**Hand-over after the visit to the land-survey contractor**

They map farmland, quarries and power lines, with crews of one person and a van. They want an electric survey drone that takes off and lands vertically and cruises on a fixed wing. There is no runway, only a farm track or a landing mat.

What they need:
- 80 minutes of survey at 16 m/s, with a fifth of the battery left at landing.
- Take-off mass below 7 kg, the limit of their permit. Span at most 2.2 m.
- Every packed piece fits a van shelf 1,250 mm long and 900 mm wide, with 300 mm of clear height.
- One person rigs it in 5 minutes without tools.
- Pictures stay aligned with the flight line in a 7 m/s crosswind, and steady in 30° of bank. The view goes from straight ahead to straight down.
- Picture positions to 5 cm without ground markers. Heading must hold near steel sheds and pylons, where compasses fail.
- Dust, wet grass, a short shower, 0 to 40 °C.

The camera is chosen: a 20 MP module of 95 g that records on its own card. It is 28 x 46 mm across, runs on 5 V and 3 W, and has four M2 threads on a 22 mm square.

Volume is 2,000 aircraft a year. Factory cost should stay near €2,000 each, with tooling written off over two years.

On our side: we mould plastics and bead foam, and assemble electronics. The foam press takes tools for parts up to 900 x 700 mm, inserts included. We have no laminating shop and won't set one up for this.

---

**What the permit, the speed and the wind ask**

I aim at 6.0 kg, which leaves a kilogram under the permit. The weight is then 58.9 N.

A span of 2.0 m with a mean chord near 0.25 m gives 0.50 m² of wing. At the permit's 7 kg and 16 m/s the lift coefficient is 68.7 / (0.5 × 1.225 × 16² × 0.50) = 0.88. A 1.5 m wing of the same chord would need 1.17, which is practically the stall.

The wing's load case is a 4 g pull-up at 25 m/s, about all that the wing can lift at that speed. A 7 m/s crosswind at 16 m/s turns the nose asin(7/16) = 26° off the track, and the camera has to turn back by that much.

**Lifting and cruising with nothing that tilts**

Tilting the front rotors would save the pusher motor, about 210 g. It would also put two driven hinges under 28 N of thrust each, and one propeller would have to suit both hover and 16 m/s. I use four fixed lift rotors and a separate pusher.

- **Lift.** Each 330 mm propeller gives an estimated 28 N at 8,500 rpm. Four give 112 N, or 1.9 times the weight (1.6 at 7 kg). The front pair hovers at 16 N and 0.32 N m each, under the motors' rated 0.36 N m. The peak of 33 A suits 40 A controllers.
- **Hover power.** 4 × (0.32 N m × 660 rad/s + 38 W of heat) is about 1.0 kW, so two minutes cost 33 Wh.
- **Cruise.** I estimate 5.1 N of drag, which is 82 W of thrust power and about 7.4 A × 22.2 V = 164 W from the pack.
- **Battery.** 22.2 V × 16 Ah = 355 Wh in 1.9 kg. With a fifth kept back, (284 − 33) / 164 = 1.5 h. The pack lies ahead of the main spar and balances the tail and pusher, so the aircraft should balance near 400 mm from the nose.

The pusher's shaft is 157 mm above the ground, so an upright blade of 178 mm would reach 21 mm below the feet. Legs that much longer would make the body 310 mm high, too high for the shelf. So the blades are 140 mm long, and an upright one clears level ground by 17 mm. Their smaller disc turns at best 89% of its power into thrust in cruise, against 93%, which the 164 W include. The motor also has an absolute encoder, and its controller holds the blades level before landing, away from grass and stones. In plan the pusher's sweep clears the rear rotors' by more than 50 mm.

**Breaking the aircraft at its booms**

A wing in one piece fits neither shelf nor press. Joints at the body's sides would leave wings over 900 mm long. I put the joints at the booms, 369 mm out, where a rib is needed anyway. Each outer wing is 781 mm long with its spar.

At 4 g an outer wing carries 65 N, centred 286 mm from its root, or 18.6 N m. Its spar is a 17.9 mm carbon tube with a 1 mm wall: 18.6 N m / 212 mm³ = 88 MPa. It slides 147 mm into the 20 mm centre spar. There the moment reaches 52 N m, or 193 MPa over 270 mm³, without counting the relief from the wings' own weight. A flat pin in the rear spar takes the twist, and a sprung bolt holds the wing endwise.

The booms are 22 mm carbon tubes with a 1 mm wall. A front rotor's 28 N acts about 270 mm ahead of the place where the saddle closes round the boom: 7.6 N m, or 23 MPa.

A tailplane between two fins would need three surfaces. An inverted V needs two, with two servos, and it ties the boom ends together. With it on, the aircraft is 374 mm high, so the whole tail pulls off the booms by two red buttons.

**Flaps driven at the root**

Each of the four flaps turns on a 4 mm carbon rod, with steel dowels at its ends and a nylon fork at mid-span. A servo beside the root drives it through a short pushrod between equal 9 mm horns. An aileron at 25 m/s asks about 383 Pa × 0.017 m² × 0.044 m × 0.3 = 0.09 N m. The servo is rated for 0.15 N m and stalls at 0.45 N m.

**Holding the picture to the track**

The camera hangs on three direct-drive axes. Yaw turns ±30° against the 26° needed, and roll ±40°. Pitch runs from 30° up to 120° down, which leaves 30° to correct a straight-down view. The motors give 0.02 N m. The head weighs about 0.2 kg, so each millimetre of imbalance costs 0.002 N m, and I place the roll and yaw axes 3.5 mm toward the pitch motor to balance it. Four silicone balls carry the gimbal.

The pitch axis is 80 mm above the ground. The tilted barrel reaches 40 mm from it and so clears level ground by 40 mm; legs 40 mm shorter would leave nothing. Looking forward the camera has 54 mm, so it lands that way.

For position and heading, an RTK receiver reads two antennas about 700 mm apart, one on each boom.

**Foam, nylon and tube at 2,000 a year**

The cost aim and the missing laminating shop decide the structure. Skins are bead foam of expanded polypropylene at 50 g/L, and bought carbon tubes carry the bending.

- **Foam** shells, wings and tail panels are steamed in their tools; wings, flaps and tail panels round their tubes. The shells are cored out to save weight.
- **Fittings, propellers and the inner frame** are injection moulded in PA6-GF30. They need draft, even walls and radii at their roots. One servo frame serves all four servos, and one ruddervator serves both sides, which saves tools.
- **Belly, servo and gimbal covers** are ASA, for sunlight. Catch bolts and buttons are acetal, to slide in nylon.
- **Gimbal arms, bulkhead and heat spreaders** are laser-cut 5052 aluminium, bent where needed.
- **Motors, servos, speed controllers, battery, antennas and camera** are bought.

**Current, heat and leads**

All five drives at full power draw about 160 A for seconds. The battery connector stands 100 A, and 180 A for 10 s. A lit push button in the belly works the pack's own output switch and cuts every drive.

The lift controllers sit on aluminium plates under the inner wing and the pusher's on one in the belly, all in the airstream. Leads run inside wing and booms. The wing joints carry spring-pin plugs, and the tail's plugs mate blind as the booms go in.

**From frame to flight**

Frame, power board and spars form a core that goes into the lower shell. The chin plate and front legs follow, then the upper shell. Controllers, pusher drive, avionics tray, belly cover and gimbal come next. The saddles then clamp the booms, which arrive with their motors fitted. Wing catches are bonded with the wing in place, so that each is set to its own stud.

For service, the avionics tray drops out behind the belly cover, and the battery lifts out through the top hatch.

**Check against the brief**

- Take-off mass below 7 kg: 6.0 kg by estimate, to be weighed.
- Span at most 2.2 m: met, 2.0 m.
- Shelf: met. The largest piece is about 1,120 x 780 x 289 mm, with wings and tail off and the lift propellers turned along the booms.
- 80 minutes with a fifth in reserve: about 90 by calculation, to be tested; it rests on the estimates of drag and of the pusher's efficiency. The 80 minutes need (219 + 33) / 0.8 = 315 Wh, so cold and ageing may take only 11% of the pack; its charge at 0 °C is to be measured.
- Crosswind, bank and view: met in travel, ±30°, ±40° and 30° up to 120° down. The forward view isn't clear yet: at 26° of yaw a front leg stands within 10° of the lens axis, so the front legs must move or fold. Steadiness is to be tested.
- Rigging: no tools needed; the 5 minutes are to be tested.
- 5 cm positions and heading near steel: to be tested.
- Dust, wet grass, shower and 0 to 40 °C: to be tested. The nose inlet and the pusher cowl's slots are open, and the motors have no seals. The inlet needs a water trap and the boards a coating, neither of them in the model yet. The rear lift rotors' tips pass less than 90 mm above the ground, so taller grass needs the landing mat. The brief sets no such limit, but the shelf leaves only 11 mm for longer legs (300 − 289), and legs 40 mm shorter would bring the tips below 50 mm. The legs are to be tested for strength and in grass.
- Press size and no laminating: met. The wings with their spars are 781 mm long and the shells 678 x 605 mm, against 900 x 700 mm, and all carbon tubes are bought.
- €2,000: not costed. Bought parts, material, labour and the tools, spread over 4,000 aircraft, are to be added up before release. Moulded foam, stock tubes and shared mouldings serve it.

Weak spots, to be mended before release:
- If the blade hold fails, an upright pusher blade clears level ground by only 17 mm. On a stone or in a nose-high landing it can still strike, which can throw pieces or tip the aircraft onto turning rotors. The body's tail must get a skid that reaches aft under the blade and touches before it does. Landings with an upright blade are to be tested on a rough track, behind a guard.
- Propeller fatigue is untested. A lost blade can hit the operator, so both kinds must pass overspeed and endurance runs behind a guard, which also set their life in hours.

design.py (build123d, millimetres) builds the pieces and their assembly, and ends with product, the parts list, where each made piece names the folder of its shop programs. Its other words: bodies: what moves as one, the first standing still; joins: how the copies of a body hold; joints: a tree, each at 0 in the pose drawn; stops: copies that meet at the end of a range; loops: pins that close a linkage; springs: their two ends; cables: drawn only; order: each copy with the way it comes from, and how far; show: about six seconds of the product at work; yearly: how many are made in a year; spec: the ratings, loads, sizes and flows of such a product; drives: what moves each axis; tools: tool points with their payload; balances: it walks, flies, swims or balances. Part 1 of 5:

FILE: design.py
"""Twin-boom lift-plus-cruise survey drone. x runs along the span to the aircraft's left, y aft from the nose, z up. The pieces are drawn with the ground at -40, and the whole aircraft is then set on 0."""

import math
from functools import cache

from build123d import *


CUT, KEEP = Mode.SUBTRACT, Mode.INTERSECT
SIDES = (1, -1)  # left, right
DRAFT = 1
WALL = 1.8
CORNER_R, ROOT_R = WALL / 2, WALL / 4  # inside corners of mouldings: between walls, and at the roots of ribs and bosses
WINDOW_LEAN = 3  # of the edges of a window in which the mould's halves shut on each other
GATE_RELIEF = 0.6  # room for a gate's vestige, where a piece is bonded into a pocket
GLUE = 0.1  # bond line

# Wing. Its chord plane falls toward the tail; each size is (at the centre line, change per mm of span).
HALF_SPAN = 1000
CHORD_Z, INCIDENCE = 157.8, 0.0456
LEAD, TRAIL = (240, 0.175), (573, 0.016)
CREST, BELLY = (30.5, -0.0132), (14.6, -0.0087)
EDGE = 3  # blunt trailing edge of moulded foam
# Root blend: x, trailing edge, added crest, added belly, added nose
ROOT_BLEND = [(26, 604, 0, 28, 70), (40, 597, 0, 28, 70), (51, 590, 0, 28, 70), (70, 584, 0, 28, 70), (91, 580, 0, 27, 66), (100, 578, 0, 22, 41),
              (106, 578, 0, 17, 26), (114, 577, 0, 11, 14), (124, 577, 0, 5, 6), (137, 577, 0, 2, 2), (164, 577, 0, 0, 0), (250, 577, 0, 0, 0)]
# Fillet between the wing's top and the body: the x where it leaves the body (at the nose, change per mm aft), its width, and its height from the trailing edge forward
FILLET_LINE, FILLET_W, FILLET_RISE = (125, -0.155), 43, (0, 10.5, 9, 6.5, 3)
# Drooped tip: x, leading edge, trailing edge, crest, belly, droop
TIP_START = 938
TIP = [(955, 409, 588, 17.6, 6.6, 0.3), (964, 416, 588, 16.8, 6.3, 1.8), (971, 426, 588, 15.6, 5.8, 3.8), (978, 441, 588, 13.6, 5, 6.6),
       (984, 463, 588, 11, 4.2, 9.6), (991, 495, 588, 7.5, 3, 13.6), (996, 532, 588, 4, 2, 16.6), (HALF_SPAN, 572, 588, 1.5, 1.2, 18.5)]
MAIN_SPAR, MAIN_SPAR_D = (410, 145), 20  # (y, z)
REAR_SPAR, REAR_SPAR_D = (500, 140), 12
SPAR_PLUG, SPAR_STEP, SPAR_END = 150, 600, 770  # outer spar: length in the centre spar, step and end
PIN_LENGTH, PIN_T = 16, 3  # flat pin of the root rib: it takes the twist, and floats fore and aft in the rear spar
RIB_T = 3
RIB_TABS = [(465, 485, 20), (526, 530, 14)]  # tabs of the root rib that lie in the wing's top: front, back, length
WING_CORE = [(360, 329, 394, 137, 153.5), (640, 366, 391, 139.6, 149.5)]  # lightens the outer wing: x, y0, y1, z0, z1
WING_WAY, BOOM_SLOT = (443, 478, 137, 149), (431, 479)  # cable way through the inner wing (y0, y1, z0, z1) and into the boom
# Rooms that lighten the shells: bays of the inner wing (x0, x1, y0, y1), and pockets in the body with their floor and roof
FOAM_WALL, FOAM_DRAFT = 5.5, 2
WING_BAYS = [(60, 144, 240, 393), (151, 236, 240, 393), (243, 329, 240, 393), (60, 144, 427, 488), (151, 226, 427, 488)]
BODY_POCKETS = [(59, 83, 198, 290, 110, 164), (73, 98, 296, 388, 118, 150), (16, 48, 46, 68, 138, 184), (-44, 44, 190, 272, 86, 120), (-35, 35, 104, 184, 101, 120)]
ROOF_ROOM = [(46, 386), (42, 450), (22, 566)]  # under the body's back
ESC_BAY = (238, 322, 433, 479)  # x0, x1, y0, y1
SPREADER_LAP, SPREADER_T, SPREADER_Z, ESC_FRAME_T, ESC_BOSS_TOP = 5, 1, 130.6, 1.5, 7.6
STUD = (392.5, 160.3)  # (y, z) of the stud that the wing catch holds
WING_CATCH_X, WING_CATCH_Z = 382, 162
WING_PLUG, PLUG_LENGTH, PLUG_RECESS = (475, 138), 7, 0.3  # both halves lie back, and only the spring pins bridge the joint

# Fuselage: y, half width, bottom, top, widest line, fullness above and below
FUSELAGE = [(0, 16, 172, 178, 175, 2, 2), (2, 29, 168, 182, 175, 2, 2), (5, 41, 163, 186, 174, 2, 2), (10, 51, 157, 191, 173, 2, 2),
            (20, 63, 146, 197, 170, 2, 2), (35, 73, 130, 202, 166, 2, 2.1), (55, 82, 112, 206, 160, 2, 2.3), (80, 88, 97, 208, 154, 2, 2.4),
            (130, 95, 83, 210, 152, 2, 2.5), (200, 97, 73, 208, 149, 2.1, 2.6), (270, 96, 70, 203, 146, 2.2, 2.6), (350, 88, 70, 194, 142, 2.4, 2.6),
            (430, 75, 71, 183, 138, 2.4, 2.6), (510, 59, 73, 171, 134, 2.3, 2.5), (570, 45, 78, 160, 126, 2.1, 2.2), (605, 36, 81, 153, 117, 2, 2)]
BODY_END = FUSELAGE[-1][0]
SEAM_NOSE, SEAM_KNEE, SEAM_STEP, SEAM_TAIL = 175, 80, 522, 121  # the joint between the two shells
INLET_Z, INLET_Y, INLET_D, FUNNEL_D = 147, 29, 15, 36
RING_LENGTH, GRILLE_AT, GRILLE_HUB = 15.9, 14.6, 4  # the nose ring; the hub of its grille takes the gate
NOSE_PANEL, NOSE_PANEL_Z, NOSE_PANEL_DEPTH = (76, 20), 150.5, 1.4  # sunk oval round the inlet: half axes
MAST_Y, MAST_FOOT, MAST_NECK, MAST_TOP = 46, 184, 230, 249
MAST_CHORD, MAST_T, MAST_BORE, MAST_SOCKET = 14, 5.4, 3, 6
MAST_BORES, STATIC_Z, STATIC_D = [(0, -2.6), (0, 2.6)], 36, 1  # for total and for static pressure
HATCH_RIM = [(-72, 60), (72, 60), (73, 220), (69, 375), (-69, 375), (-73, 220)]
HATCH_HALF, HATCH_FRONT, HATCH_BACK, LEDGE_Z, LEDGE_W = 56.6, 75, 357, 174, 4.6
SKIN_T = 2  # upright thickness of trims that follow the skin
TONGUE_HALF, TONGUE_TOP = 15, 184
HATCH_CATCH_Z, HATCH_SLOPE = 189.2, 7.5
STRIKER_RAMP = 4  # run of the ramp under the lid's striker
CHIN_PLAN = [(-34, 70), (34, 70), (75, 92), (73, 188), (46, 180), (30, 152), (-30, 152), (-46, 180), (-73, 188), (-75, 92)]
CHIN_WINDOWS, CHIN_WINDOW_HALF, CHIN_PROUD = [(84, 108), (122, 138)], 37, 1
CHIN_POSTS = [(x, y) for x in (-44, 44) for y in (102, 142)]
BAY_PLAN = [(-36, 281), (36, 281), (66, 306), (66, 412), (-66, 412), (-66, 306)]
KEEL_HALF, KEEL_FRONT, KEEL_BACK, KEEL_Z, KEEL_TOP = 27, 452, 588, 67, 86
KEEL_POSTS, KEEL_SEAT = [(0, 492), (0, 574)], 69.6
RANGE_Y = 476
KEEL_PLATE, KEEL_PLATE_Y, KEEL_PLATE_HOLES, PUSH_ESC_SIZE, PUSH_ESC_Y = (38, 68), 533, (31, 60), (40, 22, 8), 539  # the pusher's controller and its heat spreader
SWITCH_Y, SWITCH_Z, SWITCH_PANEL, SWITCH_TRAVEL, WELL_D = 208, 75, 2, 2.5, 30  # power switch, sunk in the belly
LID_PAD, LID_PAD_X = (20, 9, 10), 24  # sponge pads, as squeezed; they lift the lid once its catch is drawn

# Inner frame and what it carries
FRAME_SIDE = [(40, 88), (68, 102), (68, 182), (52, 198), (52, 428), (25, BODY_END - 1)]
FLOOR_Z, AFT_FLOOR_Z, FLOOR_STEP = 118, 97, 424
FRAME_TOP = [(80, 144), (380, 144), (396, 160), (424, 160), (444, 138), (478, 138), (490, 151), (510, 151), (522, 138), (BODY_END + 5, 138)]
FLOOR_WINDOWS = [(-34, -19, 170, 222), (19, 34, 170, 222), (-34, -6, 256, 296), (6, 34, 256, 296), (-26, 26, 462, 577)]
# The tray carries the flight board and the RTK receiver, and comes out downward behind the belly cover.
TRAY_SCREWS, TRAY_WAYS = [(x, y) for x in (-13, 13) for y in (457.5, 582)], (15.5, 23.5, 527, 572)
BATTERY_W, BATTERY_H, BATTERY_FRONT, BATTERY_BACK, RAIL_X, RAIL_H = 92, 56, 148, 332, 40, 2.5
BATTERY_PLAY, PLUG_GAP = 1, 1.5  # round the pack, and between its plug and the socket's top
STRAP_Y, STRAP_W, STRAP_T, STRAP_LAP, ANCHOR_TOP = 239, 20, 1.2, 70, 162
PCB_T = 1.6
POWER_AT, POWER_SIZE, POWER_HOLES, CLINCH_HOLE, CLINCH_SHANK = (0, 368, 123), (94, 62), (84, 52), 4.2, 0.9
SOCKET_AT, SOCKET_H, SOCKET_BLADES, SOCKET_EARS, SOCKET_EAR_T, GIMBAL_WAY = (0, -22), 16, 6, 17, 2, (-29, 334.6)
# Terminals on the boards, from each board's centre. The wire pads run from the middle outward, minus and plus in turn.
WIRE_PADS, WIRE_PAD_Y, WIRE_HOLE, BLADE_HOLE = (3.2, 9.6, 16, 22.4, 28.8), 24, 2.2, 3
POWER_PLUGS = {"flight board": (42.6, 7), "gimbal": (-29, -21), "switch": (29, -23)}
FLIGHT_PLUGS = {"power board": (0, -21), "radio": (-13.8, -21), "airspeed": (13.8, -21), "rtk": (0, 21), "pusher": (-12.5, 21), "range": (12.5, 21),
                **{(name, s): (s * 24.8, y) for s in SIDES for name, y in (("controllers", -11.6), ("tail", -1.6), ("aileron", 9.6))}}
FLIGHT_AT, FLIGHT_SIZE, FLIGHT_HOLES = (0, 494), (60, 51), (49, 40)  # it lies lengthwise
RTK_AT, RADIO_AT, AIR_AT, MODULE_LIFT, MODULE_HOLES = (0, 549), (-19, 122), (19, 122), 4, 30.5
DAMPER_GAP, DAMPER_NECK = 9, 5

GROUND = -40  # where all four feet stand

# Front legs: distance down the leg, front, back, half thickness
FOOT_X, LEG_SPLAY, FOOT_D, FOOT_FRONT, FOOT_BACK = 87.05, 10, 10, 143, 188
LEG_LENGTH = 152.62
LEG = [(0, 108, 175, 5.4), (16, 111, 172, 5.1), (34, 119, 166, 4.5), (88, 136, 169, 3.1), (116, 144, 170, 2.3), (LEG_LENGTH, 155, 172, 2)]
LEG_ROOM = [(0, 117.4, 166, 3.9), (18, 117.9, 165.5, 3.5), (34, 121, 164.2, 3), (88, 138.5, 163, 1.5), (116, 147, 162.4, 0.8)]
LEG_SCREWS, LEG_WINDOW = (115, 168.5), (56, 70.8)
LEG_SEAT, LEG_SEAT_D, LEG_HOLE = 5, 7.5, 3.3  # the screws' seats on the frame's floor, square to the leg and this far above its top

# Booms. They fall toward the tail, and the lift axes lean outward.
BOOM_X, BOOM_Z, BOOM_PITCH, BOOM_D, BOOM_FRONT, BOOM_BACK = 354, 135, 2.25, 22, 115.3, 1048
SLEEVE_D = 25.4
FRONT_ROTOR, REAR_ROTOR, LEAN = 95, 755, 4
SADDLE_HALF, SLEEVE_BACK, SADDLE_SLIT = 15, 588, 0.4
SADDLE_KEEL, SADDLE_KEEL_HALF = [(314, 139), (384, 103), (436, 96), (506, 94), (522, 104), (560, 112), (566, 134), (540, 138), (345, 143)], 9
SADDLE_ROOT = (332, 561, 12)  # the radius under the rib: from, to and step in y
SADDLE_RELIEF = (326, 336, 129, 135)  # (y0, y1, z0, z1), where the rib's wall would run out to nothing on the boom
SLEEVE_SLANT = [(300, 142), (392, 94)]
SADDLE_SCREWS = [(340, 148), (433, 153), (523, 139), (445, 99.8), (500, 98.2), (551.5, 97.6)]  # (y, z): three in the rib, two in the keel, one in the lug
SADDLE_LUG_D, SADDLE_LUG_H, SADDLE_LUG_OUT = 7.4, 13, 6  # the lug behind the rear leg: size round its screw, height over it, depth on the outer half
BOOM_KEY_Y = 400
REAR_FOOT_Y, REAR_LEG_RAKE, REAR_LEG_D, REAR_LEG_LENGTH, TIP_D = 607.27, 28, 6, 151.3, 12
LEG_SOCKET, LEG_GUSSET = [(125.3, 11.5), (159.3, 14)], [(522, 104), (542, 83), (548, 86), (554, 104)]  # socket: place along the leg, diameter; gusset in (y, z)
POD_D, POD_LOW, POD_HIGH, POD_FLOOR, POD_BACK, POD_PIN_Y, POD_PIN_HOLE = 40, -11, 10, -1, 55, 42, 3.1
POD_NECK = [(5, 18.6, -10.4, 9.4, 4), (18, 15.8, -11.8, 11.2, 2.8), (30, 13.9, -12.7, 12.5, 2.2), (46, 12.7, -12.7, 12.7, 2)]  # blend into the sleeve: y, half width, bottom, top, fullness
TUNNEL_D, TUNNEL_Y, TUNNEL_Z = 5, 14.5, -0.6  # leads the front motor's cores under its bell
DRUM_D, DRUM_LOW, DRUM_FLOOR, CLAMP_FRONT, CLAMP_BACK, CLAMP_SCREW_X, CLAMP_SLIT = 38, -17.4, -13.4, -82, 50, 14.8, 0.6
ANTENNA_Y, ANTENNA_SEAT, ANTENNA_D, ANTENNA_H, ANTENNA_EARS = -66, 13.4, 37, 28, 15.8
LEAD_WINDOW, LEAD_HOLE, COAX_HOLE = 12, 8, 7  # where leads pass a motor's seat and the boom's wall
MOTOR_CROSS = 25  # four M3 on a 25 mm circle
LIFT_MOTOR = dict(d=34, h=29, base=32, foot=4, stator=28, stack=16, shaft=4, bearing=(9, 4), pilot=(11.4, 1.5), cross=MOTOR_CROSS, screw=3)
PUSH_MOTOR = dict(d=42, h=44, base=36, foot=5, stator=35, stack=20, shaft=5, bearing=(11, 5), pilot=(13.8, 2), cross=MOTOR_CROSS, screw=3)
GIMBAL_MOTOR = dict(d=28, h=13, base=28, foot=4, stator=22, stack=4, shaft=6, bearing=(10, 3), pilot=(12.4, 0.8), cross=18, screw=2)
GIMBAL_ROTOR_CROSS, GIMBAL_BORE, ROTOR_PILOT, PILOT_PLAY = 16, 4, (9, 2.6), 0.2  # the rotor's pilot also lines the arm's hole, where the lead passes
# Blades: radius, leading edge, trailing edge, pitch angle, thickness
# A lift propeller gives 16 N at 6300 rpm and 0.32 N m (the front pair in hover; 38 W of heat), and 28 N at 8500 rpm and 0.58 N m (33 A at 19 V).
# The pusher gives 5.1 N at 16 m/s and about 5100 rpm. Upright, its blades clear the ground by 17 mm.
LIFT_BLADE = [(0, 9, -9, 0, 4.1), (13, 9, -9, 1, 4.1), (24, 10, -13, 14, 3.8), (38, 11, -21, 22, 3.2), (60, 12, -18, 22, 2.7), (100, 10, -13, 17.5, 2.3),
              (140, 7, -8, 14, 1.9), (160, 6, -5, 12.5, 1.6), (165, 3, -3, 12, 1.3)]
PUSH_BLADE = [(0, 5, -5, 0, 5), (12, 6, -6, 12, 5), (26, 9, -9, 42, 3.8), (46, 13, -11, 42, 3.2), (70, 13, -11, 33, 2.8), (98, 10, -11, 25.5, 2.3),
              (123, 4, -11, 20.5, 1.9), (135, -2, -11, 18.5, 1.6), (140, -7, -11, 18.5, 1.3)]
HUB_D, HUB_T, HUB_SCREWS, PARKED = 20, 4.4, 12, 46
PUSH_Z, PUSH_DISC, PUSH_HUB_D, PUSH_HUB_T, PUSH_SHAFT = 117, 677, 15, 10, 6
SPINNER_D, SPINNER_LENGTH = 20, 30
BULKHEAD_D, BULKHEAD_T, BULKHEAD_BOLTS = 67, 2.5, (38, 31)
COWL = [(36, 0), (33.5, 30), (26.5, 59)]  # radius, length
COWL_SLOTS, COWL_SLOT_Z, COWL_SCREW_R, COWL_LUG = 8, 20, 29, 2.5

# Tail, in the frame of the right panel: x runs from the boom's axis up to the apex.
TAIL_SLOPE, TAIL_ROOT, TAIL_LENGTH = 34.3, 22, 430
TAIL_LEAD, TAIL_TRAIL, TAIL_CREST = (920, 0.047), (1067, -0.018), (7, -0.001)
TAIL_SPAR_Y, TAIL_SPAR_D, TAIL_SPAR_FROM, TAIL_SPAR_TO = 1002, 8, 14.4, 404
CRADLE_HALF, CRADLE_END = 5.6, 54  # the spar's bed in the foot, whose lower half runs on under the panel
JOINER_D, JOINER_BEND, JOINER_LEG = 5.9, 24, 50  # bent rod that is bonded into both spars at the apex
TAIL_DIMPLES = [(x, y) for x in (250, 380) for y in (953, 990)]
TAIL_PLUG, PLUG_FLOAT, SOCKET_BACK = (8, 4), 0.25, 1.5
TAIL_CATCH_Y, TAIL_CATCH_Z, TAIL_LEAD_Y = 979, 3.6, 988
FOOT_NOSE, FOOT_COLLAR, FOOT_CAP, FOOT_END = 906, (946, 962), 1040, 1078
TAIL_FOOT_SCREWS, TAIL_FOOT_BOSSES = [(18, 958), (18, 1015)], (6.4, 5.5)
APEX_H = 232
APEX_ROWS = [(9, 0, 5.4), (15, -1.2, 6.6), (24, -6.9, 8.2)]  # x, middle, crest
APEX_HALF, APEX_CHORD_AT = APEX_ROWS[-1][0], 400
APEX_RIB_X, APEX_RIB_D, APEX_RIB_FROM, APEX_RIB_TO, APEX_SEAM = 8.5, 14, 999, 1074, (950, 1000)
APEX_SCREWS = [(0, 962), (0, 984)]

# Flaps and their drives. root, tip: ends along the span; cap: length of the horn cap, and gap: its relief toward the trailing edge; servo: where its output lies
AILERON = dict(trail=TRAIL, trail_z=131.3, hinge=(538, 137.6), nose=6.2, root=374, cap=8, gap=4, tip=774, pin_from=369.2, link=80, servo_z=135.8, travel=20)
RUDDER = dict(trail=TAIL_TRAIL, trail_z=0, hinge=(1027, 0), nose=5.3, root=24, cap=15, gap=8, tip=347, pin_from=17, link=66, servo_z=-1.3, travel=25)
FLAP_ROD_D, FLAP_GAP, HORN_R, HORN_T, LINK_D, LINK_BEND = 4, 0.8, 9, 2, 2, 3
# A flap turns on a dowel in each end of its rod, and in a fork at mid-span that also holds it endwise; the gaps at its ends take up the foam's length
HINGE_PIN_D, HINGE_PIN_L, END_GAP, LINK_HOLE = 2, 16, 2, 2.05
FORK_T, FORK_HALF, FORK_TONGUE = 3, 3.8, (16, 7, 17.5, 2.4)  # tongue: width, from and to ahead of the hinge, thickness
SERVO_BOX, SERVO_T, SERVO_LUGS = (4.5, 32.5, -7, 23), 10, [(18, -10.6), (18, 26.6)]
SERVO_BAY, SERVO_MIDDLE, SERVO_SEAT = (4.5, 35, -15.5, 31.5), 8, -3.3

# Sprung catches of wings, tail and hatch
CATCH_LENGTH, CATCH_W, BOLT_W, BOLT_TAIL, CATCH_TRAVEL, CATCH_END = 19, 8, 4, 7.5, 4, 1.4
PEG, PEG_WEB, BARB, BOLT_WAIST = (1.7, 6.3), (3.3, 4.1), 0.6, 0.8
SHORT_REACH, LONG_REACH = 5, 14.4
SPRING_D, SPRING_WIRE, SPRING_FREE = 3.7, 0.4, 14

# Gimbal. Camera and yoke are drawn round the point where lens and pitch axes cross, the yaw arm round that where roll and pitch axes cross.
PITCH_Y, CAMERA_Z, YAW_Y = 335, 40, 345
ROLL_X = 3.5  # the roll and yaw axes lie toward the pitch motor, where the head balances
CAMERA_OUTLINE = [(-30, -26), (30, -26), (38, -12), (38, 12), (30, 26), (-30, 26), (-38, 12), (-38, -12)]
CAMERA_FRONT, CAMERA_BACK, CAMERA_WALL, BARREL_D, BARREL_FRONT, GLASS_D = 21, 27, 1.5, 47, 33, 39
CHASSIS_Y, CHASSIS_T, CHASSIS_LEFT, CHASSIS_RIGHT, CHASSIS_HALF = 13, 1.5, 26, -35.5, 23
CAMERA_POSTS, SENSOR_HOLES = [(x, z) for x in (-19, 16) for z in (-19, 19)], 22
IMU_SIZE, IMU_LIFT, IMU_T, IMU_WAY, IMU_PLUGS = (62, 29), 3, 1.0, 6.5, [(-24.5, 0), (0, -10)]
POST_PILOT, CARD_DOOR = (3.8, 2.7), (18, 7.5)  # spigots that locate chassis and rear shell; opening over the memory card
ARM_T, ARM_BEND, YOKE_HALF, YOKE_BACK, YOKE_COVER, COVER_WALL = 2.5, 3, 39, 41, 7.5, 1.2
YOKE_ARMS = {1: 26, -1: 19}  # height of the motor's arm and of the idler's
YAW_ARM_W, YAW_ARM_CHAMFER = 24, 22
IDLER_SEAT, IDLER_SLEEVE, BUSH_HOLE, CHASSIS_WAYS = 8.02, 7, 8, [(16, 0), (0, 0)]
IDLER_FLANGE = (9.2, 0.6)
# Stops, 5 degrees past each end of travel: a dowel in a slot (yaw), a dowel over the yoke's back (roll), a lug beside the idler's arm (pitch)
STOP_PIN, STOP_HOLE, YAW_STOP_R, YAW_STOP, ROLL_STOP_R = (3, 18), 2.97, 18, 35, 20.5
PITCH_LUG, PITCH_EAR, PITCH_EAR_R = (3, 11.6, 14.2), 141, 14  # lug: width, from and to above the axis; ear: degrees from the top
FLOAT_T, FLOAT_HOLES = 1.5, 54


# ---------------------------------------------------------------- sketches and plain features
def along(size, x):
    return size[0] + size[1] * x


def outline(points, z=0, r=0, way=1, on=Plane.XY):
    """A sketch through the points, its corners rounded, that lies at z and faces up or down."""
    face = Face(Wire.make_polygon([Vector(x, y, z) for x, y in points]))
    if r:
        face = face.fillet_2d(r, face.vertices())
    return on * (face if face.normal_at().Z * way > 0 else -face)


def patch(x0, x1, y0, y1, z=0, r=0, way=1, on=Plane.XY):
    x0, x1 = sorted((x0, x1))
    return outline([(x0, y0), (x1, y0), (x1, y1), (x0, y1)], z, r, way, on)


def grown(points, by):
    """The outline moved outward."""
    ring = list(zip(points, points[1:] + points[:1]))
    turn = math.copysign(1, sum(a[0] * b[1] - a[1] * b[0] for a, b in ring))
    normals = [Vector(b[1] - a[1], a[0] - b[0]).normalized() * turn for a, b in ring]
    moves = [(m + n) * (by / (1 + m.dot(n))) for m, n in zip(normals[-1:] + normals, normals)]
    return [(x + move.X, y + move.Y) for (x, y), move in zip(points, moves)]


def both_sides(half):
    return half + [(-x, y) for x, y in reversed(half)]


def grid(w, l, at=(0, 0)):
    return [(at[0] + i * w / 2, at[1] + j * l / 2) for i in (-1, 1) for j in (-1, 1)]


def circle(d, count=4, start=45):
    return [(d / 2 * math.cos(a), d / 2 * math.sin(a)) for a in (math.radians(start + k * 360 / count) for k in range(count))]


def block(x0, x1, y0, y1, z0, z1):
    return Solid.make_box(abs(x1 - x0), abs(y1 - y0), abs(z1 - z0), Plane((min(x0, x1), min(y0, y1), min(z0, z1))))


def rod(a, b, d, tip=None):
    run = Vector(b) - Vector(a)
    start = Plane(a, z_dir=run)
    return Solid.make_cone(d / 2, tip / 2, run.length, start) if tip not in (None, d) else Solid.make_cylinder(d / 2, run.length, start)


def bores(d, z0, z1, spots=((0, 0),), on=Plane.XY, draft=0):
    return [on * rod((x, y, z0), (x, y, z1), d, d - 2 * abs(z1 - z0) * math.tan(math.radians(draft))) for x, y in spots]


def bosses(d, z0, z1, spots=((0, 0),), on=Plane.XY, draft=DRAFT):
    """Round features that are d across at z0 and narrow toward z1."""
    return bores(d, z0, z1, spots, on, draft)


def pilots(screw, z0, z1, spots, on=Plane.XY):
    """Cored holes for thread-forming screws."""
    return bores(0.85 * screw, z0, z1, spots, on, 0.6)


def turned(points, on=Plane.XY):
    """A body of revolution about z through (radius, z)."""
    return on * Solid.revolve(Face(Wire.make_polygon([Vector(r, 0, z) for r, z in points])), 360, Axis.Z)


def rooted(d, z0, z1, spots=((0, 0),), on=Plane.XY, draft=DRAFT, r=ROOT_R):
    """Bosses that stand on a wall at z0, with a radius at their root."""
    way, tip = math.copysign(1, z1 - z0), d / 2 - abs(z1 - z0) * math.tan(math.radians(draft))
    corners = [(0, z0 - way * r), (d / 2 + r + 0.05, z0 - way * r), (d / 2 + r + 0.05, z0), (d / 2, z0), (tip, z1), (0, z1)]
    side = Face(Wire.make_polygon([(x, 0, z) for x, z in corners]))
    boss = Solid.revolve(side.fillet_2d(r, [side.vertices().sort_by_distance((d / 2, 0, z0))[0]]), 360, Axis.Z)
    return [on * (Pos(x, y) * boss) for x, y in spots]


def blunted(solid, r, way):
    """The solid with a radius round its end that lies furthest that way. Cut from a piece, it leaves a round inside corner."""
    return solid.fillet(r, solid.faces().sort_by(Axis((0, 0, 0), way))[-1].edges())


def cup(d, z0, z1, spot=(0, 0), r=CORNER_R):
    """A round pocket that is d across at its mouth z0, with a radius round its floor z1."""
    return blunted(bosses(d, z0, z1, [spot])[0], r, (0, 0, z1 - z0))


def folded(path, t, r, half, on=Plane.XY):
    """A strip of sheet, 2 x half wide, whose outside follows the path; r is the inner radius of its bends."""
    runs = [(Vector(b) - Vector(a)).normalized() for a, b in zip(path, path[1:])]
    turn = math.copysign(1, runs[0].cross(runs[1]).Z)
    normals = [Vector(-run.Y, run.X) * turn for run in runs]
    inside = [Vector(p) + (m + n) * (t / (1 + m.dot(n))) for p, m, n in zip(path, normals[:1] + normals, normals + normals[-1:])]
    face = Face(Wire.make_polygon([*map(Vector, path), *inside[::-1]]))
    for corners, radius in ((path[1:-1], r + t), (inside[1:-1], r)):
        face = face.fillet_2d(radius, [face.vertices().sort_by_distance(Vector(p))[0] for p in corners])
    return on * Solid.extrude(Pos(0, 0, -half) * face, (0, 0, 2 * half))


def flipped(shape):
    return mirror(shape, about=Plane.YZ)


ACROSS = Plane.YZ  # sketches in (y, z), height along x
AFT = Plane((0, 0, 0), x_dir=(-1, 0, 0), z_dir=(0, 1, 0))  # sketches in (-x, z), height along y
FORWARD = Plane.XZ  # sketches in (x, z), height against y


# ---------------------------------------------------------------- lofted skins
def eased(rows, count, sized):
    """Rows at even steps, on curves that pass through the given ones and never overshoot them."""
    steps = [math.hypot(b[0] - a[0], max(abs(b[i] - a[i]) for i in sized)) for a, b in zip(rows, rows[1:])]
    rates = [[(v - u) / h for u, v in zip(a, b)] for a, b, h in zip(rows, rows[1:], steps)]
    slopes = [rates[0], *([2 * p * q / (p + q) if p * q > 0 else 0 for p, q in zip(a, b)] for a, b in zip(rates, rates[1:])), rates[-1]]
    out = []
    for i in range(count):
        s, k = i * sum(steps) / (count - 1), 0
        while k < len(steps) - 1 and s > steps[k]:
            s, k = s - steps[k], k + 1
        t, h = s / steps[k], steps[k]
        out.append([(1 + 2 * t) * (1 - t) ** 2 * a + t * (1 - t) ** 2 * h * p + t * t * (3 - 2 * t) * b + t * t * (t - 1) * h * q
                    for a, b, p, q in zip(rows[k], rows[k + 1], slopes[k], slopes[k + 1])])
    return out


def chord_z(y):
    return CHORD_Z - INCIDENCE * y


def foil(x, lead, trail, crest, belly, line, fade=2, edge=EDGE, nose=0, wall=0, last=1, fillet_rise=()):
    """An aerofoil across x about the chord line z = line(y). With a wall it is the room inside, which ends at the share last of the chord."""
    points, first = [], 1.3 * wall / (trail - lead)
    for k in range(-10, 11):
        s = first + (last - first) * (1 - math.cos(k * math.pi / 20))
        y = lead + s * (trail - lead) - nose * max(0, 1 - s / 0.45) ** 3
        power, size, way = (1, crest, 1) if k < 0 else (fade, belly, -1)
        peak = 1 / (1 + 2 * power)
        rise = size * math.sqrt(s / peak) * ((1 - s) / (1 - peak)) ** power + edge / 2 * s
        if wall:
            rise = (rise - wall) * math.sqrt(max(0, 1 - first / s))
        if k + 10 < len(fillet_rise):
            rise += fillet_rise[k + 10] * min(1, max(0, 1 - (x - along(FILLET_LINE, y)) / FILLET_W)) ** 2
        points.append(Vector(x, y, line(y) + way * rise))
    return Wire([Edge.make_spline(points, parameters=list(range(21))), Edge.make_line(points[-1], points[0])])


def wing_row(x):
    return x, along(LEAD, x), along(TRAIL, x), along(CREST, x), along(BELLY, x), 0


def wing_foil(x, like=None, more=0, **shape):
    _, lead, trail, crest, belly, _ = wing_row(like or x)
    return foil(x, lead - more, trail + 2 * more, crest + more, belly + more, chord_z, edge=EDGE + 2 * more, **shape)


def tail_foil(x, **shape):
    return foil(x, along(TAIL_LEAD, x), along(TAIL_TRAIL, x), along(TAIL_CREST, x), along(TAIL_CREST, x), lambda y: 0, fade=1, **shape)


def oval(y, half, low, high, mid, above, below):
    points = []
    for k in range(24):
        c, s = math.sin(k * math.pi / 12), -math.cos(k * math.pi / 12)
        full, rise = (above, high - mid) if s > 0 else (below, mid - low)
        r = (abs(c) ** full + abs(s) ** full) ** (-1 / full)
        points.append(Vector(half * r * c, y, mid + rise * r * s))
    return Wire([Edge.make_spline(points, periodic=True, parameters=list(range(25)))])


@cache
def fuselage(lift=0):
    return Solid.make_loft([oval(y, half, low + lift, high + lift, mid + lift, *full) for y, half, low, high, mid, *full in eased(FUSELAGE, 44, (1, 2, 3))])


def inner_wing():
    end = BOOM_X - SADDLE_HALF - GLUE
    sections = []
    for x, trail, crest, belly, nose in eased([*ROOT_BLEND, (end, along(TRAIL, end), 0, 0, 0)], 36, (1, 3, 4)):
        sections.append(foil(x, along(LEAD, x), trail, along(CREST, x) + crest, along(BELLY, x) + belly, chord_z, nose=nose, fillet_rise=FILLET_RISE))
    return Solid.make_loft(sections)


def outer_wing_rows():
    return eased([wing_row(WING_ROOT), wing_row(SPAR_STEP), wing_row(TIP_START - 40), wing_row(TIP_START), *TIP], 56, (1,))


def blade_rows(rows):
    """Both blades from tip to tip: x, middle and half of the chord as seen along the shaft, slope, thickness, and which edge leads."""
    half = [(r, (lead + trail) / 2, (lead - trail) / 2, math.tan(math.radians(pitch)), t, min(r / 25, 1)) for r, lead, trail, pitch, t in rows]
    return eased([(-r, -mid, w, -slope, t, -nose) for r, mid, w, slope, t, nose in half[:0:-1]] + half, 51, (1, 2))


def blades(rows):
    sections = []
    for x, mid, w, slope, t, nose in blade_rows(rows):
        ring = [(math.sin(k * math.pi / 8), math.cos(k * math.pi / 8)) for k in range(16)]
        points = [Vector(x, mid + w * u, w * u * slope + t / 2 * math.hypot(1, slope) * (v * (1 + 0.3 * nose * u) + 0.35 * abs(nose) * v * v)) for u, v in ring]
        sections.append(Wire([Edge.make_spline(points, periodic=True, parameters=list(range(17)))]))
    return Solid.make_loft(sections)


# ---------------------------------------------------------------- places
RIB_X = BOOM_X + SADDLE_HALF  # the root rib seats on the saddle
SPAR_HALF = RIB_X - WALL - 0.7  # the centre spars lie between shoulders in both saddles
WING_ROOT = RIB_X + RIB_T + GLUE
FRAME_PLAN = both_sides(FRAME_SIDE)
UNDER_FLOOR, UNDER_AFT_FLOOR = FLOOR_Z - WALL, AFT_FLOOR_Z - WALL
BATTERY_Z = FLOOR_Z + RAIL_H
FLOAT_TOP = UNDER_FLOOR - DAMPER_GAP
YAW_FACE = FLOAT_TOP - FLOAT_T - GIMBAL_MOTOR["h"]
ROLL_FACE = YOKE_BACK + ARM_T + GIMBAL_MOTOR["h"]
GIMBAL_DAMPERS, FLIGHT_DAMPERS = grid(FLOAT_HOLES, FLOAT_HOLES, (ROLL_X, YAW_Y)), grid(*FLIGHT_HOLES[::-1], FLIGHT_AT)
FLIGHT_Z, UNDER_TRAY = UNDER_AFT_FLOOR + DAMPER_GAP, UNDER_AFT_FLOOR - WALL
FLIGHT = Pos(*FLIGHT_AT, FLIGHT_Z) * Rot(0, 0, 90)
POWER_SCREWS, POWER_BOLTS = (grid(*POWER_HOLES, POWER_AT)[k::2] for k in (0, 1))  # reached through the hatch, and through the gimbal's bay
ESC_Z, ESC_PLATE = SPREADER_Z + SPREADER_T, (ESC_BAY[1] - ESC_BAY[0], ESC_BAY[3] - ESC_BAY[2])
SPREADER_SCREWS = grid(ESC_PLATE[0] - 6.4, ESC_PLATE[1] - 6.4)
SOCKET_SCREWS, KEEL_SCREWS = [(POWER_AT[0] + s * SOCKET_EARS, POWER_AT[1] + SOCKET_AT[1]) for s in SIDES], grid(*KEEL_PLATE_HOLES, (0, KEEL_PLATE_Y))
CAMERA, ARM = Pos(0, PITCH_Y, CAMERA_Z), Pos(ROLL_X, PITCH_Y, CAMERA_Z)
PUSHER = Pos(0, BODY_END, PUSH_Z) * AFT.location
MAST_LENGTH, SPRING_FITTED = MAST_NECK + MAST_SOCKET - MAST_FOOT, CATCH_LENGTH - CATCH_END - BOLT_TAIL
COWL_SCREWS = circle(2 * COWL_SCREW_R, start=180 / COWL_SLOTS)
PUSH_SEAT = PUSH_DISC - PUSH_HUB_T / 2 - BODY_END - BULKHEAD_T
BOOM_LINE = Pos(0, 0, BOOM_Z) * Rot(-BOOM_PITCH, 0, 0)
APEX = BOOM_LINE * Pos(0, 0, APEX_H)
HATCH_CATCH = Pos(0, HATCH_BACK + WALL + 0.2, HATCH_CATCH_Z) * Rot(-HATCH_SLOPE, 0, 0) * Rot(0, 0, 90)
TAIL_CATCH = Pos(TAIL_ROOT + GLUE, TAIL_CATCH_Y, TAIL_CATCH_Z)
REAR_LEG = Pos(0, REAR_FOOT_Y, GROUND + TIP_D / 2) * Rot(REAR_LEG_RAKE, 0, 0)


def boom(side):
    return Pos(side * BOOM_X, 0, 0) * BOOM_LINE


def pod(side, y):
    return boom(side) * Pos(0, y, 0) * Rot(0, side * LEAN, 0)


def tail(side):
    return boom(side) * Rot(0, side * TAIL_SLOPE, 0)


def leg(side):
    """The top of a front leg; the leg runs down its own z."""
    return Pos(side * FOOT_X, 0, GROUND + FOOT_D / 2) * Rot(0, -side * LEG_SPLAY, 0) * Pos(0, 0, LEG_LENGTH - 1.5)


def wing_catch(side):
    return Pos(side * WING_CATCH_X, STUD[0] - 1.6 - SHORT_REACH, WING_CATCH_Z) * Rot(0, 0, -90)


def mid_span(flap):
    return (flap["root"] + flap["tip"]) / 2


def bay_end(flap):
    """The outer face of a flap's bearing."""
    return flap["tip"] + END_GAP + RIB_T


def horn_x(flap):
    return flap["root"] + flap["cap"] - HORN_T


def servo_at(flap):
    """The servo's output axis, in the plane of the horns."""
    y, z = flap["hinge"]
    return Vector(horn_x(flap), y - math.sqrt(flap["link"] ** 2 - (z - flap["servo_z"]) ** 2), flap["servo_z"])


# ---------------------------------------------------------------- centre body
@cache
def hull():
    with BuildPart() as body:
        wing = inner_wing()
        add([fuselage(), wing, wing.mirror(Plane.YZ)])
    return body.part


def seam_line():
    return [(-60, SEAM_NOSE), (0, SEAM_NOSE), (SEAM_KNEE, chord_z(SEAM_KNEE)), (SEAM_STEP, chord_z(SEAM_STEP)), (SEAM_STEP + 4, SEAM_TAIL), (BODY_END + 60, SEAM_TAIL)]


def under(line, half=500, floor=-100):
    """All that lies under a line in (y, z)."""
    return Solid.extrude(outline([*line, (line[-1][0], floor), (line[0][0], floor)], -half, on=ACROSS), (2 * half, 0, 0))


def spar_grooves(way):
    """Beds for both centre spars, open downward (way -1) or as plain rounds (way 0)."""
    beds = []
    for (y, z), d in ((MAIN_SPAR, MAIN_SPAR_D + 2 * GLUE), (REAR_SPAR, REAR_SPAR_D + 2 * GLUE)):
        beds += bores(d, -BOOM_X, BOOM_X, [(y, z)], ACROSS)
        if way:
            beds.append(block(-BOOM_X, BOOM_X, y - d / 2, y + d / 2, z, z + way * d))
    return beds


def esc_bays(z, r=4, more=0, way=1):
    x0, x1, y0, y1 = ESC_BAY
    return [patch(s * (x0 - more), s * (x1 + more), y0 - more, y1 + more, z, r, way) for s in SIDES]


def hatch_opening(more, z, way=1):
    return patch(-HATCH_HALF - more, HATCH_HALF + more, HATCH_FRONT - more, HATCH_BACK + more, z, 6 + more, way)


def catch_pocket(place):
    return place * block(-GLUE, CATCH_LENGTH + GLUE, -CATCH_W / 2 - GLUE, CATCH_W / 2 + GLUE, -CATCH_W / 2 - GLUE, CATCH_W)


def mast_section(z=0, more=0, size=1):
    return Pos(0, 0, z) * Rot(0, 0, 90) * Wire.make_ellipse((MAST_CHORD / 2 + more) * size, (MAST_T / 2 + more) * size)


def inlet_duct():
    return turned([(0, -10), (FUNNEL_D / 2, -10), (FUNNEL_D / 2, 14), (INLET_D / 2 + GLUE, INLET_Y), (INLET_D / 2 + GLUE, INLET_Y + 16), (6, INLET_Y + 16), (5.5, 96), (0, 96)],
                  Plane(Pos(0, 0, INLET_Z) * AFT.location))


def nose_oval():
    return Solid.extrude(FORWARD * Pos(0, NOSE_PANEL_Z, 30) * Face(Wire.make_ellipse(*NOSE_PANEL)), (0, 90, 0))


def switch_well(more=0):
    return bosses(WELL_D + 2 * more, UNDER_FLOOR, 45, [(0, SWITCH_Y)])[0]


def foam_rooms(way):
    """What is cored out of the upper (way 1) or the lower shell."""
    start = 150 - way * 25
    inside = Solid.make_loft([wing_foil(x, wall=FOAM_WALL, last=0.8) for x in (50, BOOM_X)], ruled=True)
    bays = [Solid.extrude_taper(patch(*bay, start, 5, way), (0, 0, way * 50), FOAM_DRAFT) & inside for bay in WING_BAYS[:None if way > 0 else 3]]
    pockets = [Solid.extrude_taper(patch(x0, x1, y0, y1, start, 6, way), (0, 0, ends[way > 0] - start), FOAM_DRAFT / 2) for x0, x1, y0, y1, *ends in BODY_POCKETS if way < 0 or x0 > 0]
    return [room for left in bays + pockets for room in ([left, left.mirror(Plane.YZ)] if left.center().X > 1 else [left])]


def make_upper_shell():
    with BuildPart() as shell:
        add(hull())
        add(under(seam_line()), mode=CUT)
        add(Solid.extrude(outline(grown(HATCH_RIM, GLUE), 160, 10), (0, 0, 60)).cut(fuselage(-SKIN_T - GLUE)), mode=CUT)  # rebate for the hatch frame
        extrude(hatch_opening(WALL + 0.5, 130), 90, mode=CUT)
        add(Solid.extrude(hatch_opening(WALL + 0.5 + CORNER_R, 160), (0, 0, 60)).cut(fuselage(-SKIN_T - 2 * CORNER_R)), mode=CUT)  # clears the frame's corner
        extrude(patch(-53, 53, HATCH_BACK - 10, 432, 110, 6), 51, mode=CUT)  # room over the boards
        extrude(outline(both_sides([(53, 420), (53, 430), (40, 520)]), 110), 42, mode=CUT)
        extrude(outline(both_sides([(41, 510), (25.5, BODY_END - 1), (25.5, BODY_END + 2)]), 110), 29, mode=CUT)
        extrude(patch(-TONGUE_HALF - 1, TONGUE_HALF + 1, HATCH_FRONT - 8, HATCH_FRONT + 5, 140, 2), TONGUE_TOP - 139.5, mode=CUT)
        extrude(patch(-6, 6, MAST_Y - 6, HATCH_FRONT, 140, 3), MAST_FOOT - 142, mode=CUT)  # way for both hoses
        extrude(patch(-2, 2, MAST_Y - 4.6, MAST_Y + 4.6, 170, 1.9), MAST_FOOT - 168, mode=CUT)
        extrude(Pos(0, MAST_Y) * Face(mast_section(MAST_FOOT, GLUE)), 40, mode=CUT)
        add(catch_pocket(HATCH_CATCH), mode=CUT)
        add(spar_grooves(-1), mode=CUT)
        extrude(patch(-BOOM_X, BOOM_X, *WING_WAY[:2], 120), WING_WAY[3] - 120, mode=CUT)
        extrude(esc_bays(120), 27, mode=CUT)
        add(Solid.extrude_taper(outline(both_sides(ROOF_ROOM), 130, 6), (0, 0, 70), FOAM_DRAFT) & fuselage(-FOAM_WALL - 2.5), mode=CUT)
        for room in foam_rooms(1):
            add(room, mode=CUT)
    return shell.part


def leg_blade(rows=None, more=0):
    """The front leg's blade, or the room inside it."""
    return Solid.make_loft([Pos(0, (front + back) / 2, -down) * Rot(90, 0, 0) * Rot(0, 90, 0) * oval(0, (back - front) / 2 + more, -half - more, half + more, 0, 3, 3)
                            for down, front, back, half in rows or eased(LEG, 20, (1,))], ruled=bool(rows))


def leg_windows():
    return [patch(s * LEG_WINDOW[0], s * LEG_WINDOW[1], LEG[0][1] - 1, LEG[0][2] + 1, 60, 3) for s in SIDES]


def frame_bed(deeper=GLUE):
    aft = [(52.2, FLOOR_STEP - 3), *((x + 0.2, y) for x, y in FRAME_SIDE[-2:]), (25.2, BODY_END + 30)]
    return Solid.extrude(outline(grown(FRAME_PLAN, 0.2), UNDER_FLOOR - deeper, 4) & patch(-80, 80, 0, FLOOR_STEP - 3, UNDER_FLOOR - deeper), (0, 0, 70)).fuse(
        Solid.extrude(outline(both_sides(aft), UNDER_AFT_FLOOR - deeper), (0, 0, 90)))


def make_lower_shell():
    with BuildPart() as shell:
        add(hull())
        add(under(seam_line()), mode=KEEP)
        add(Solid.extrude(outline(grown(CHIN_PLAN, GLUE), 60, 5), (0, 0, 75)).cut(fuselage(SKIN_T - CHIN_PROUD + GLUE)), mode=CUT)  # rebate for the chin plate
        add(frame_bed(), mode=CUT)
        extrude(outline(BAY_PLAN, 50, 10), UNDER_FLOOR - 49.5, mode=CUT)
        extrude(patch(-KEEL_HALF - GLUE, KEEL_HALF + GLUE, KEEL_FRONT - GLUE, KEEL_BACK + GLUE, 50, 8), 50, mode=CUT)
        extrude(patch(-51, 51, STRAP_Y - STRAP_W / 2 - 1, STRAP_Y + STRAP_W / 2 + 1, UNDER_FLOOR - 2.5), 5, mode=CUT)
        add(bores(6, 60, 130, CHIN_POSTS), mode=CUT)
        extrude(leg_windows(), UNDER_FLOOR - GLUE - 60, mode=CUT)
        add(nose_oval().cut(Pos(0, NOSE_PANEL_DEPTH, 0) * fuselage()), mode=CUT)
        add([inlet_duct(), switch_well(0.3)], mode=CUT)
        add(spar_grooves(0), mode=CUT)
        extrude(esc_bays(120), 27, mode=CUT)
        extrude(esc_bays(120, 4, SPREADER_LAP + GLUE), ESC_Z + ESC_FRAME_T + GLUE - 120, mode=CUT)
        for room in foam_rooms(-1):
            add(room, mode=CUT)
    return shell.part


def hatch_catch_slots():
    """For the catch's housing and for its bolt."""
    housing, bolt_way, high = CATCH_W / 2 + 0.1, BOLT_W / 2 + 0.3, 20
    floor = HATCH_CATCH_Z - housing - 0.3
    side = [(housing, floor), (housing + high * math.tan(math.radians(WINDOW_LEAN)), floor + high)]
    return [Solid.extrude(outline(both_sides(side), HATCH_BACK + 1.3, on=AFT), (0, 50, 0)),
            block(-bolt_way, bolt_way, HATCH_BACK - 2, HATCH_BACK + 50, HATCH_CATCH_Z - bolt_way - 0.3, 240)]


def tongue_window():
    return Solid.extrude_taper(patch(-TONGUE_HALF - 0.3, TONGUE_HALF + 0.3, HATCH_FRONT - 6, HATCH_FRONT + 6, TONGUE_TOP + 0.1, way=-1), (0, 0, LEDGE_Z - 1 - TONGUE_TOP), -WINDOW_LEAN)


def make_hatch_frame():
    with BuildPart() as frame:
        extrude(outline(HATCH_RIM, 160, 10), 60)
        add(fuselage(), mode=KEEP)
        add(fuselage(-SKIN_T), mode=CUT)
        skirt = Solid.extrude_taper(hatch_opening(WALL + 0.4, LEDGE_Z + 40, -1), (0, 0, -40), DRAFT)
        add(blunted(skirt, CORNER_R + WALL, (0, 0, -1)) & fuselage(-SKIN_T / 2))
        fillet(frame.edges(Select.NEW), CORNER_R)
        add(blunted(Solid.extrude_taper(hatch_opening(0.6, LEDGE_Z + 40, -1), (0, 0, WALL - 40), DRAFT), CORNER_R, (0, 0, -1)), mode=CUT)
        extrude(hatch_opening(-LEDGE_W, LEDGE_Z - 1), 5, mode=CUT)
        add([tongue_window(), *hatch_catch_slots()], mode=CUT)
    return frame.part


STRIKER_TOP = HATCH_CATCH_Z - BOLT_W / 2

def make_hatch_lid():
    with BuildPart() as lid:
        extrude(hatch_opening(-0.4, LEDGE_Z + WALL), 40)
        chamfer(lid.edges().group_by(Axis.Z)[0], CORNER_R)  # clears the ledge's corner
        add(fuselage(), mode=KEEP)
        add(block(-TONGUE_HALF, TONGUE_HALF, HATCH_FRONT - 5, HATCH_FRONT + 3, LEDGE_Z + WALL, TONGUE_TOP))
        extrude(patch(-48, 48, HATCH_FRONT + 12, BATTERY_BACK + 6, LEDGE_Z, 5), 4.5, mode=CUT)  # clears battery and strap
        add(Solid.extrude_taper(patch(-46, 46, HATCH_FRONT + 14, BATTERY_BACK, LEDGE_Z, 8), (0, 0, 40), FOAM_DRAFT) & fuselage(-FOAM_WALL - 1.5), mode=CUT)
        for ahead, floor in ((10.1, STRIKER_TOP - 4.1), (STRIKER_RAMP, LEDGE_Z)):  # the striker's seat, and the bolt's way up to its ramp
            add(block(-7.1, 7.1, HATCH_BACK - ahead, HATCH_BACK + 1, floor, 200), mode=CUT)
        w, l, h = LID_PAD
        extrude([patch(s * LID_PAD_X - w / 2 - 0.2, s * LID_PAD_X + w / 2 + 0.2, HATCH_BACK - l - 0.8, HATCH_BACK + 1, LEDGE_Z + WALL) for s in SIDES], h, taper=0.6, mode=CUT)
    return lid.part


def make_lid_striker():
    with BuildPart() as striker:  # the bolt rides back on its ramp as the lid is shut
        extrude(patch(-7, 7, -10, -0.5, 0, way=-1), 4, taper=DRAFT)
        extrude(outline([(0, -0.5), (-STRIKER_RAMP, -4.5), (0, -4.5)], -8, on=ACROSS), 16, mode=CUT)
    return striker.part


def make_chin_plate():
    with BuildPart() as plate:
        extrude(outline(CHIN_PLAN, 60, 5), 75)
        add(fuselage(-CHIN_PROUD), mode=KEEP)
        add(fuselage(SKIN_T - CHIN_PROUD), mode=CUT)
        add([post & fuselage(0.2) for post in bosses(4.6, UNDER_FLOOR, 70, CHIN_POSTS, draft=-0.6)])
        add(pilots(2.2, UNDER_FLOOR, UNDER_FLOOR - 10, CHIN_POSTS), mode=CUT)
        extrude([patch(-CHIN_WINDOW_HALF, CHIN_WINDOW_HALF, y0, y1, 60, 4) for y0, y1 in CHIN_WINDOWS], 60, mode=CUT)
        extrude(leg_windows(), 70, mode=CUT)
    return plate.part


def make_front_leg():
    with BuildPart() as blade:
        add(leg_blade())
        add(leg_blade(LEG_ROOM), mode=CUT)
        add(pilots(2.9, 0, -18, [(0, y) for y in LEG_SCREWS]), mode=CUT)
    return blade.part


def make_front_foot():
    with BuildPart() as foot:
        r, length = FOOT_D / 2, FOOT_BACK - FOOT_FRONT
        with BuildSketch():
            with BuildLine():
                RadiusArc((0, FOOT_FRONT), (r, FOOT_FRONT + r), -r)
                Polyline((r, FOOT_FRONT + r), (r, FOOT_FRONT + 0.65 * length), (2, FOOT_BACK), (0, FOOT_BACK), (0, FOOT_FRONT))
            make_face()
        revolve(axis=Axis.Y)
        add(Pos(0, 0, LEG_LENGTH - 1.5) * leg_blade(more=0.05), mode=CUT)
    return foot.part


def keel_floor(inset):
    return patch(-KEEL_HALF + 5 + inset, KEEL_HALF - 5 - inset, KEEL_FRONT + 12 + inset, KEEL_BACK - 4 - inset, KEEL_Z + inset, 6 - inset)


def keel_box(wall=0):
    rims = (patch(wall - KEEL_HALF, KEEL_HALF - wall, KEEL_FRONT + wall, KEEL_BACK - wall, z, 8 - wall) for z in (KEEL_TOP - 2, KEEL_TOP))
    return Solid.make_loft([face.outer_wire() for face in (keel_floor(wall), *rims)], ruled=True)


def make_belly_cover():
    w, l, seat = KEEL_PLATE[0] / 2, KEEL_PLATE[1] / 2, KEEL_Z + SPREADER_T
    room, over_plate = keel_box(WALL), block(-KEEL_HALF, KEEL_HALF, KEEL_PLATE_Y - l - 1.5, KEEL_PLATE_Y + l + 1.5, KEEL_Z, KEEL_TOP)
    with BuildPart() as cover:
        add(keel_box())
        add(blunted(room, CORNER_R, (0, 0, -1)).cut(over_plate), mode=CUT)
        add(blunted(room.split(Plane.XY.offset(seat + WALL)), CORNER_R, (0, 0, -1)) & over_plate, mode=CUT)
        extrude(patch(-w - 0.2, w + 0.2, KEEL_PLATE_Y - l - 0.2, KEEL_PLATE_Y + l + 0.2, KEEL_Z, 4), SPREADER_T, mode=CUT)  # the spreader lies flush in the air
        extrude(patch(-PUSH_ESC_SIZE[1] / 2 - 0.6, PUSH_ESC_SIZE[1] / 2 + 0.6, KEEL_PLATE_Y - l + 8, PUSH_ESC_Y + PUSH_ESC_SIZE[0] / 2 + 0.6, KEEL_Z, 1), 4, mode=CUT)
        add(bosses(5, seat + 1, seat + 6, KEEL_SCREWS))
        add(bores(1.75, KEEL_Z, KEEL_TOP, KEEL_SCREWS), mode=CUT)
        add(bosses(9.4, KEEL_Z + 1, KEEL_SEAT + WALL, KEEL_POSTS))
        add(bosses(6.2, KEEL_Z, KEEL_SEAT, KEEL_POSTS) + bores(3.1, KEEL_Z - 1, KEEL_TOP, KEEL_POSTS), mode=CUT)
        add(bores(6, KEEL_Z - 1, KEEL_TOP, [(-5, RANGE_Y), (5, RANGE_Y)]), mode=CUT)  # eyes of the range sensor
        extrude([patch(s * x - 1.2, s * x + 1.2, KEEL_POSTS[1][1] - 4, KEEL_POSTS[1][1] + 6, KEEL_Z - 1, 1) for s in SIDES for x in (8, 12, 16)], 4, mode=CUT)  # air outlet
    return cover.part


def module_spots(at):
    return [(at[0], at[1] + way * MODULE_HOLES / 2) for way in (-1, 1)]


def frame_pins():
    """The holes for both spars, which side cores form."""
    return [bores(d + GLUE, -60, 60, [spot], ACROSS)[0] for spot, d in ((MAIN_SPAR, MAIN_SPAR_D), (REAR_SPAR, REAR_SPAR_D))]


def frame_lead_ins(side):
    """Chamfers of those holes, square to the frame's wall."""
    (x0, y0), (x1, y1) = FRAME_SIDE[-2:]
    slope = (x0 - x1) / (y1 - y0)
    mouths = ((MAIN_SPAR, MAIN_SPAR_D, x0, 0), (REAR_SPAR, REAR_SPAR_D, x0 - slope * (REAR_SPAR[0] - y0), slope))
    return [rod((side * (x - 1.6), y - 1.6 * lean, z), (side * (x + 0.4), y + 0.4 * lean, z), d - 0.4, d + 1.6) for (y, z), d, x, lean in mouths]


def battery_guide():
    """The pack's room, which widens at the top of its ribs."""
    r, y0, y1 = BATTERY_W / 2 + BATTERY_PLAY, BATTERY_FRONT - BATTERY_PLAY, BATTERY_BACK + BATTERY_PLAY
    return Solid.make_loft([patch(-r - more, r + more, y0 - more, y1 + more, FLOOR_Z + z).outer_wire() for z, more in ((0, 0), (12, 0.12), (18, 2.2))], ruled=True)


def bulkhead_pins():
    return [PUSHER * pin for pin in bores(4, 1, -6, grid(*BULKHEAD_BOLTS)) + bosses(33, 1, -6, draft=0.6)]


def frame_tub(wall=0):
    """The frame's outside, with the step in its floor; with a wall it is the room inside."""
    top, sunk, (x, _) = FRAME_TOP[2][1], WALL - wall, FRAME_SIDE[-1]
    plan = grown(both_sides([*FRAME_SIDE[:-1], (x + 0.3, BODY_END - 2)]), -wall) if wall else FRAME_PLAN
    head, foot = (FLOOR_STEP - sunk, FLOOR_Z - sunk), (FLOOR_STEP - sunk + 0.4, AFT_FLOOR_Z - sunk)
    with BuildPart() as tub:
        extrude(outline(plan, top, 5 - wall, -1), top - 90, taper=0.6)
        with BuildSketch(ACROSS) as below:
            Polygon((60, 60), (BODY_END + 9, 60), (BODY_END + 9, foot[1]), foot, head, (60, head[1]), align=None)
            fillet(below.vertices().sort_by_distance(head)[0], CORNER_R + wall)
            fillet(below.vertices().sort_by_distance(foot)[0], WALL + sunk)
        extrude(amount=80, both=True, mode=CUT)
        fillet(tub.edges(Select.NEW), CORNER_R + sunk)
    return tub.part


def make_inner_frame():
    with BuildPart() as frame:
        add(frame_tub())
        loft([patch(-23.6, 23.6, BODY_END - 4.5, BODY_END, UNDER_AFT_FLOOR), patch(-24.1, 24.1, BODY_END - 4, BODY_END, FRAME_TOP[-1][1])], ruled=True)  # seat of the bulkhead
        add(frame_tub(WALL), mode=CUT)
        add(under(FRAME_TOP), mode=KEEP)
        extrude([patch(s * RAIL_X - 0.7, s * RAIL_X + 0.7, BATTERY_FRONT + 20, BATTERY_BACK - 4, FLOOR_Z) for s in SIDES], RAIL_H)
        fillet(frame.edges(Select.LAST).group_by(Axis.Z)[0], ROOT_R)
        guides = [patch(s * BATTERY_W / 2, s * 51, y - 0.9, y + 0.9, FLOOR_Z) for s in SIDES for y in (210, 300)]
        guides += [patch(x - 0.9, x + 0.9, y0, y1, FLOOR_Z) for x in (-12, 0, 12) for y0, y1 in ((BATTERY_FRONT - 6.5, BATTERY_FRONT), (BATTERY_BACK, BATTERY_BACK + 4.6))]
        add([Solid.extrude_taper(rib, (0, 0, 18), 0.6).cut(battery_guide()) for rib in guides])
        add(rooted(WELL_D, UNDER_FLOOR, SWITCH_Z, [(0, SWITCH_Y)], r=CORNER_R))
        add([cup(WELL_D - 2 * WALL, FLOOR_Z, SWITCH_Z + SWITCH_PANEL, (0, SWITCH_Y)), *bores(16.2, 60, 100, [(0, SWITCH_Y)])], mode=CUT)
        for s in SIDES:  # pads of the front legs
            pad = Solid.extrude_taper(patch(s * (LEG_WINDOW[0] + 0.2), s * 67.2, LEG[0][1] + 2, LEG[0][2] - 2, FLOOR_Z + 3, 0, -1), (0, 0, -12), DRAFT)
            add(pad & leg(s) * block(-20, 20, 90, 200, 0, 3.6))
            seats = bosses(LEG_SEAT_D, UNDER_FLOOR, FLOOR_Z + 3, [((leg(s) * Pos(0, 0, LEG_SEAT)).position.X, y) for y in LEG_SCREWS])
            add([seat & leg(s) * block(-20, 20, 90, 200, 0, LEG_SEAT) for seat in seats])
            add(bosses(LEG_HOLE, LEG_SEAT, -1, [(0, y) for y in LEG_SCREWS], leg(s), -LEG_SPLAY - DRAFT), mode=CUT)  # tapered, so that their cores draw straight down
        for spots, floor, high, hole in ((POWER_SCREWS + SOCKET_SCREWS, FLOOR_Z, POWER_AT[2], 1.75), (POWER_BOLTS, FLOOR_Z, POWER_AT[2], 2.7), (TRAY_SCREWS, AFT_FLOOR_Z, AFT_FLOOR_Z + 3.6, 1.75),
                                         (module_spots(RADIO_AT) + module_spots(AIR_AT), FLOOR_Z, FLOOR_Z + MODULE_LIFT, 1.75)):
            add(rooted(hole + 3.25, floor, high, spots))
            add(bores(hole, high, floor - 3, spots), mode=CUT)
        add(bores(2.4, 100, 130, CHIN_POSTS) + bores(DAMPER_NECK, 90, 130, GIMBAL_DAMPERS) + bores(9, 100, 130, [GIMBAL_WAY]), mode=CUT)
        extrude([patch(*window, 90, 2.5) for window in FLOOR_WINDOWS], 29, mode=CUT)
        extrude([patch(s * (BATTERY_W / 2 - 0.5), s * (BATTERY_W / 2 + 2), STRAP_Y - STRAP_W / 2 - 1, STRAP_Y + STRAP_W / 2 + 1, 110, 1) for s in SIDES], 9, mode=CUT)
        add(frame_pins() + frame_lead_ins(1) + frame_lead_ins(-1) + bulkhead_pins(), mode=CUT)
    return frame.part


def make_tray():
    top, foot, (x0, x1, y0, y1) = UNDER_AFT_FLOOR, KEEL_SEAT + WALL, TRAY_WAYS
    with BuildPart() as tray:
        extrude(patch(0.5 - KEEL_HALF, KEEL_HALF - 0.5, KEEL_FRONT + 1, KEEL_BACK - 1, UNDER_TRAY, 7.5), WALL)
        add(bosses(5, top, top + MODULE_LIFT, module_spots(RTK_AT)) + bosses(7, UNDER_TRAY, foot, KEEL_POSTS))
        add(bosses(4, top, foot + 9, KEEL_POSTS) + pilots(2.9, foot, foot + 10, KEEL_POSTS), mode=CUT)
        add(bores(1.75, 90, 110, module_spots(RTK_AT)) + bores(2.4, 90, 110, TRAY_SCREWS) + bores(DAMPER_NECK, 90, 110, FLIGHT_DAMPERS), mode=CUT)
        extrude([patch(s * x0, s * x1, y0, y1, 90, 3) for s in SIDES], 10, mode=CUT)  # for leads and cooling air
    return tray.part
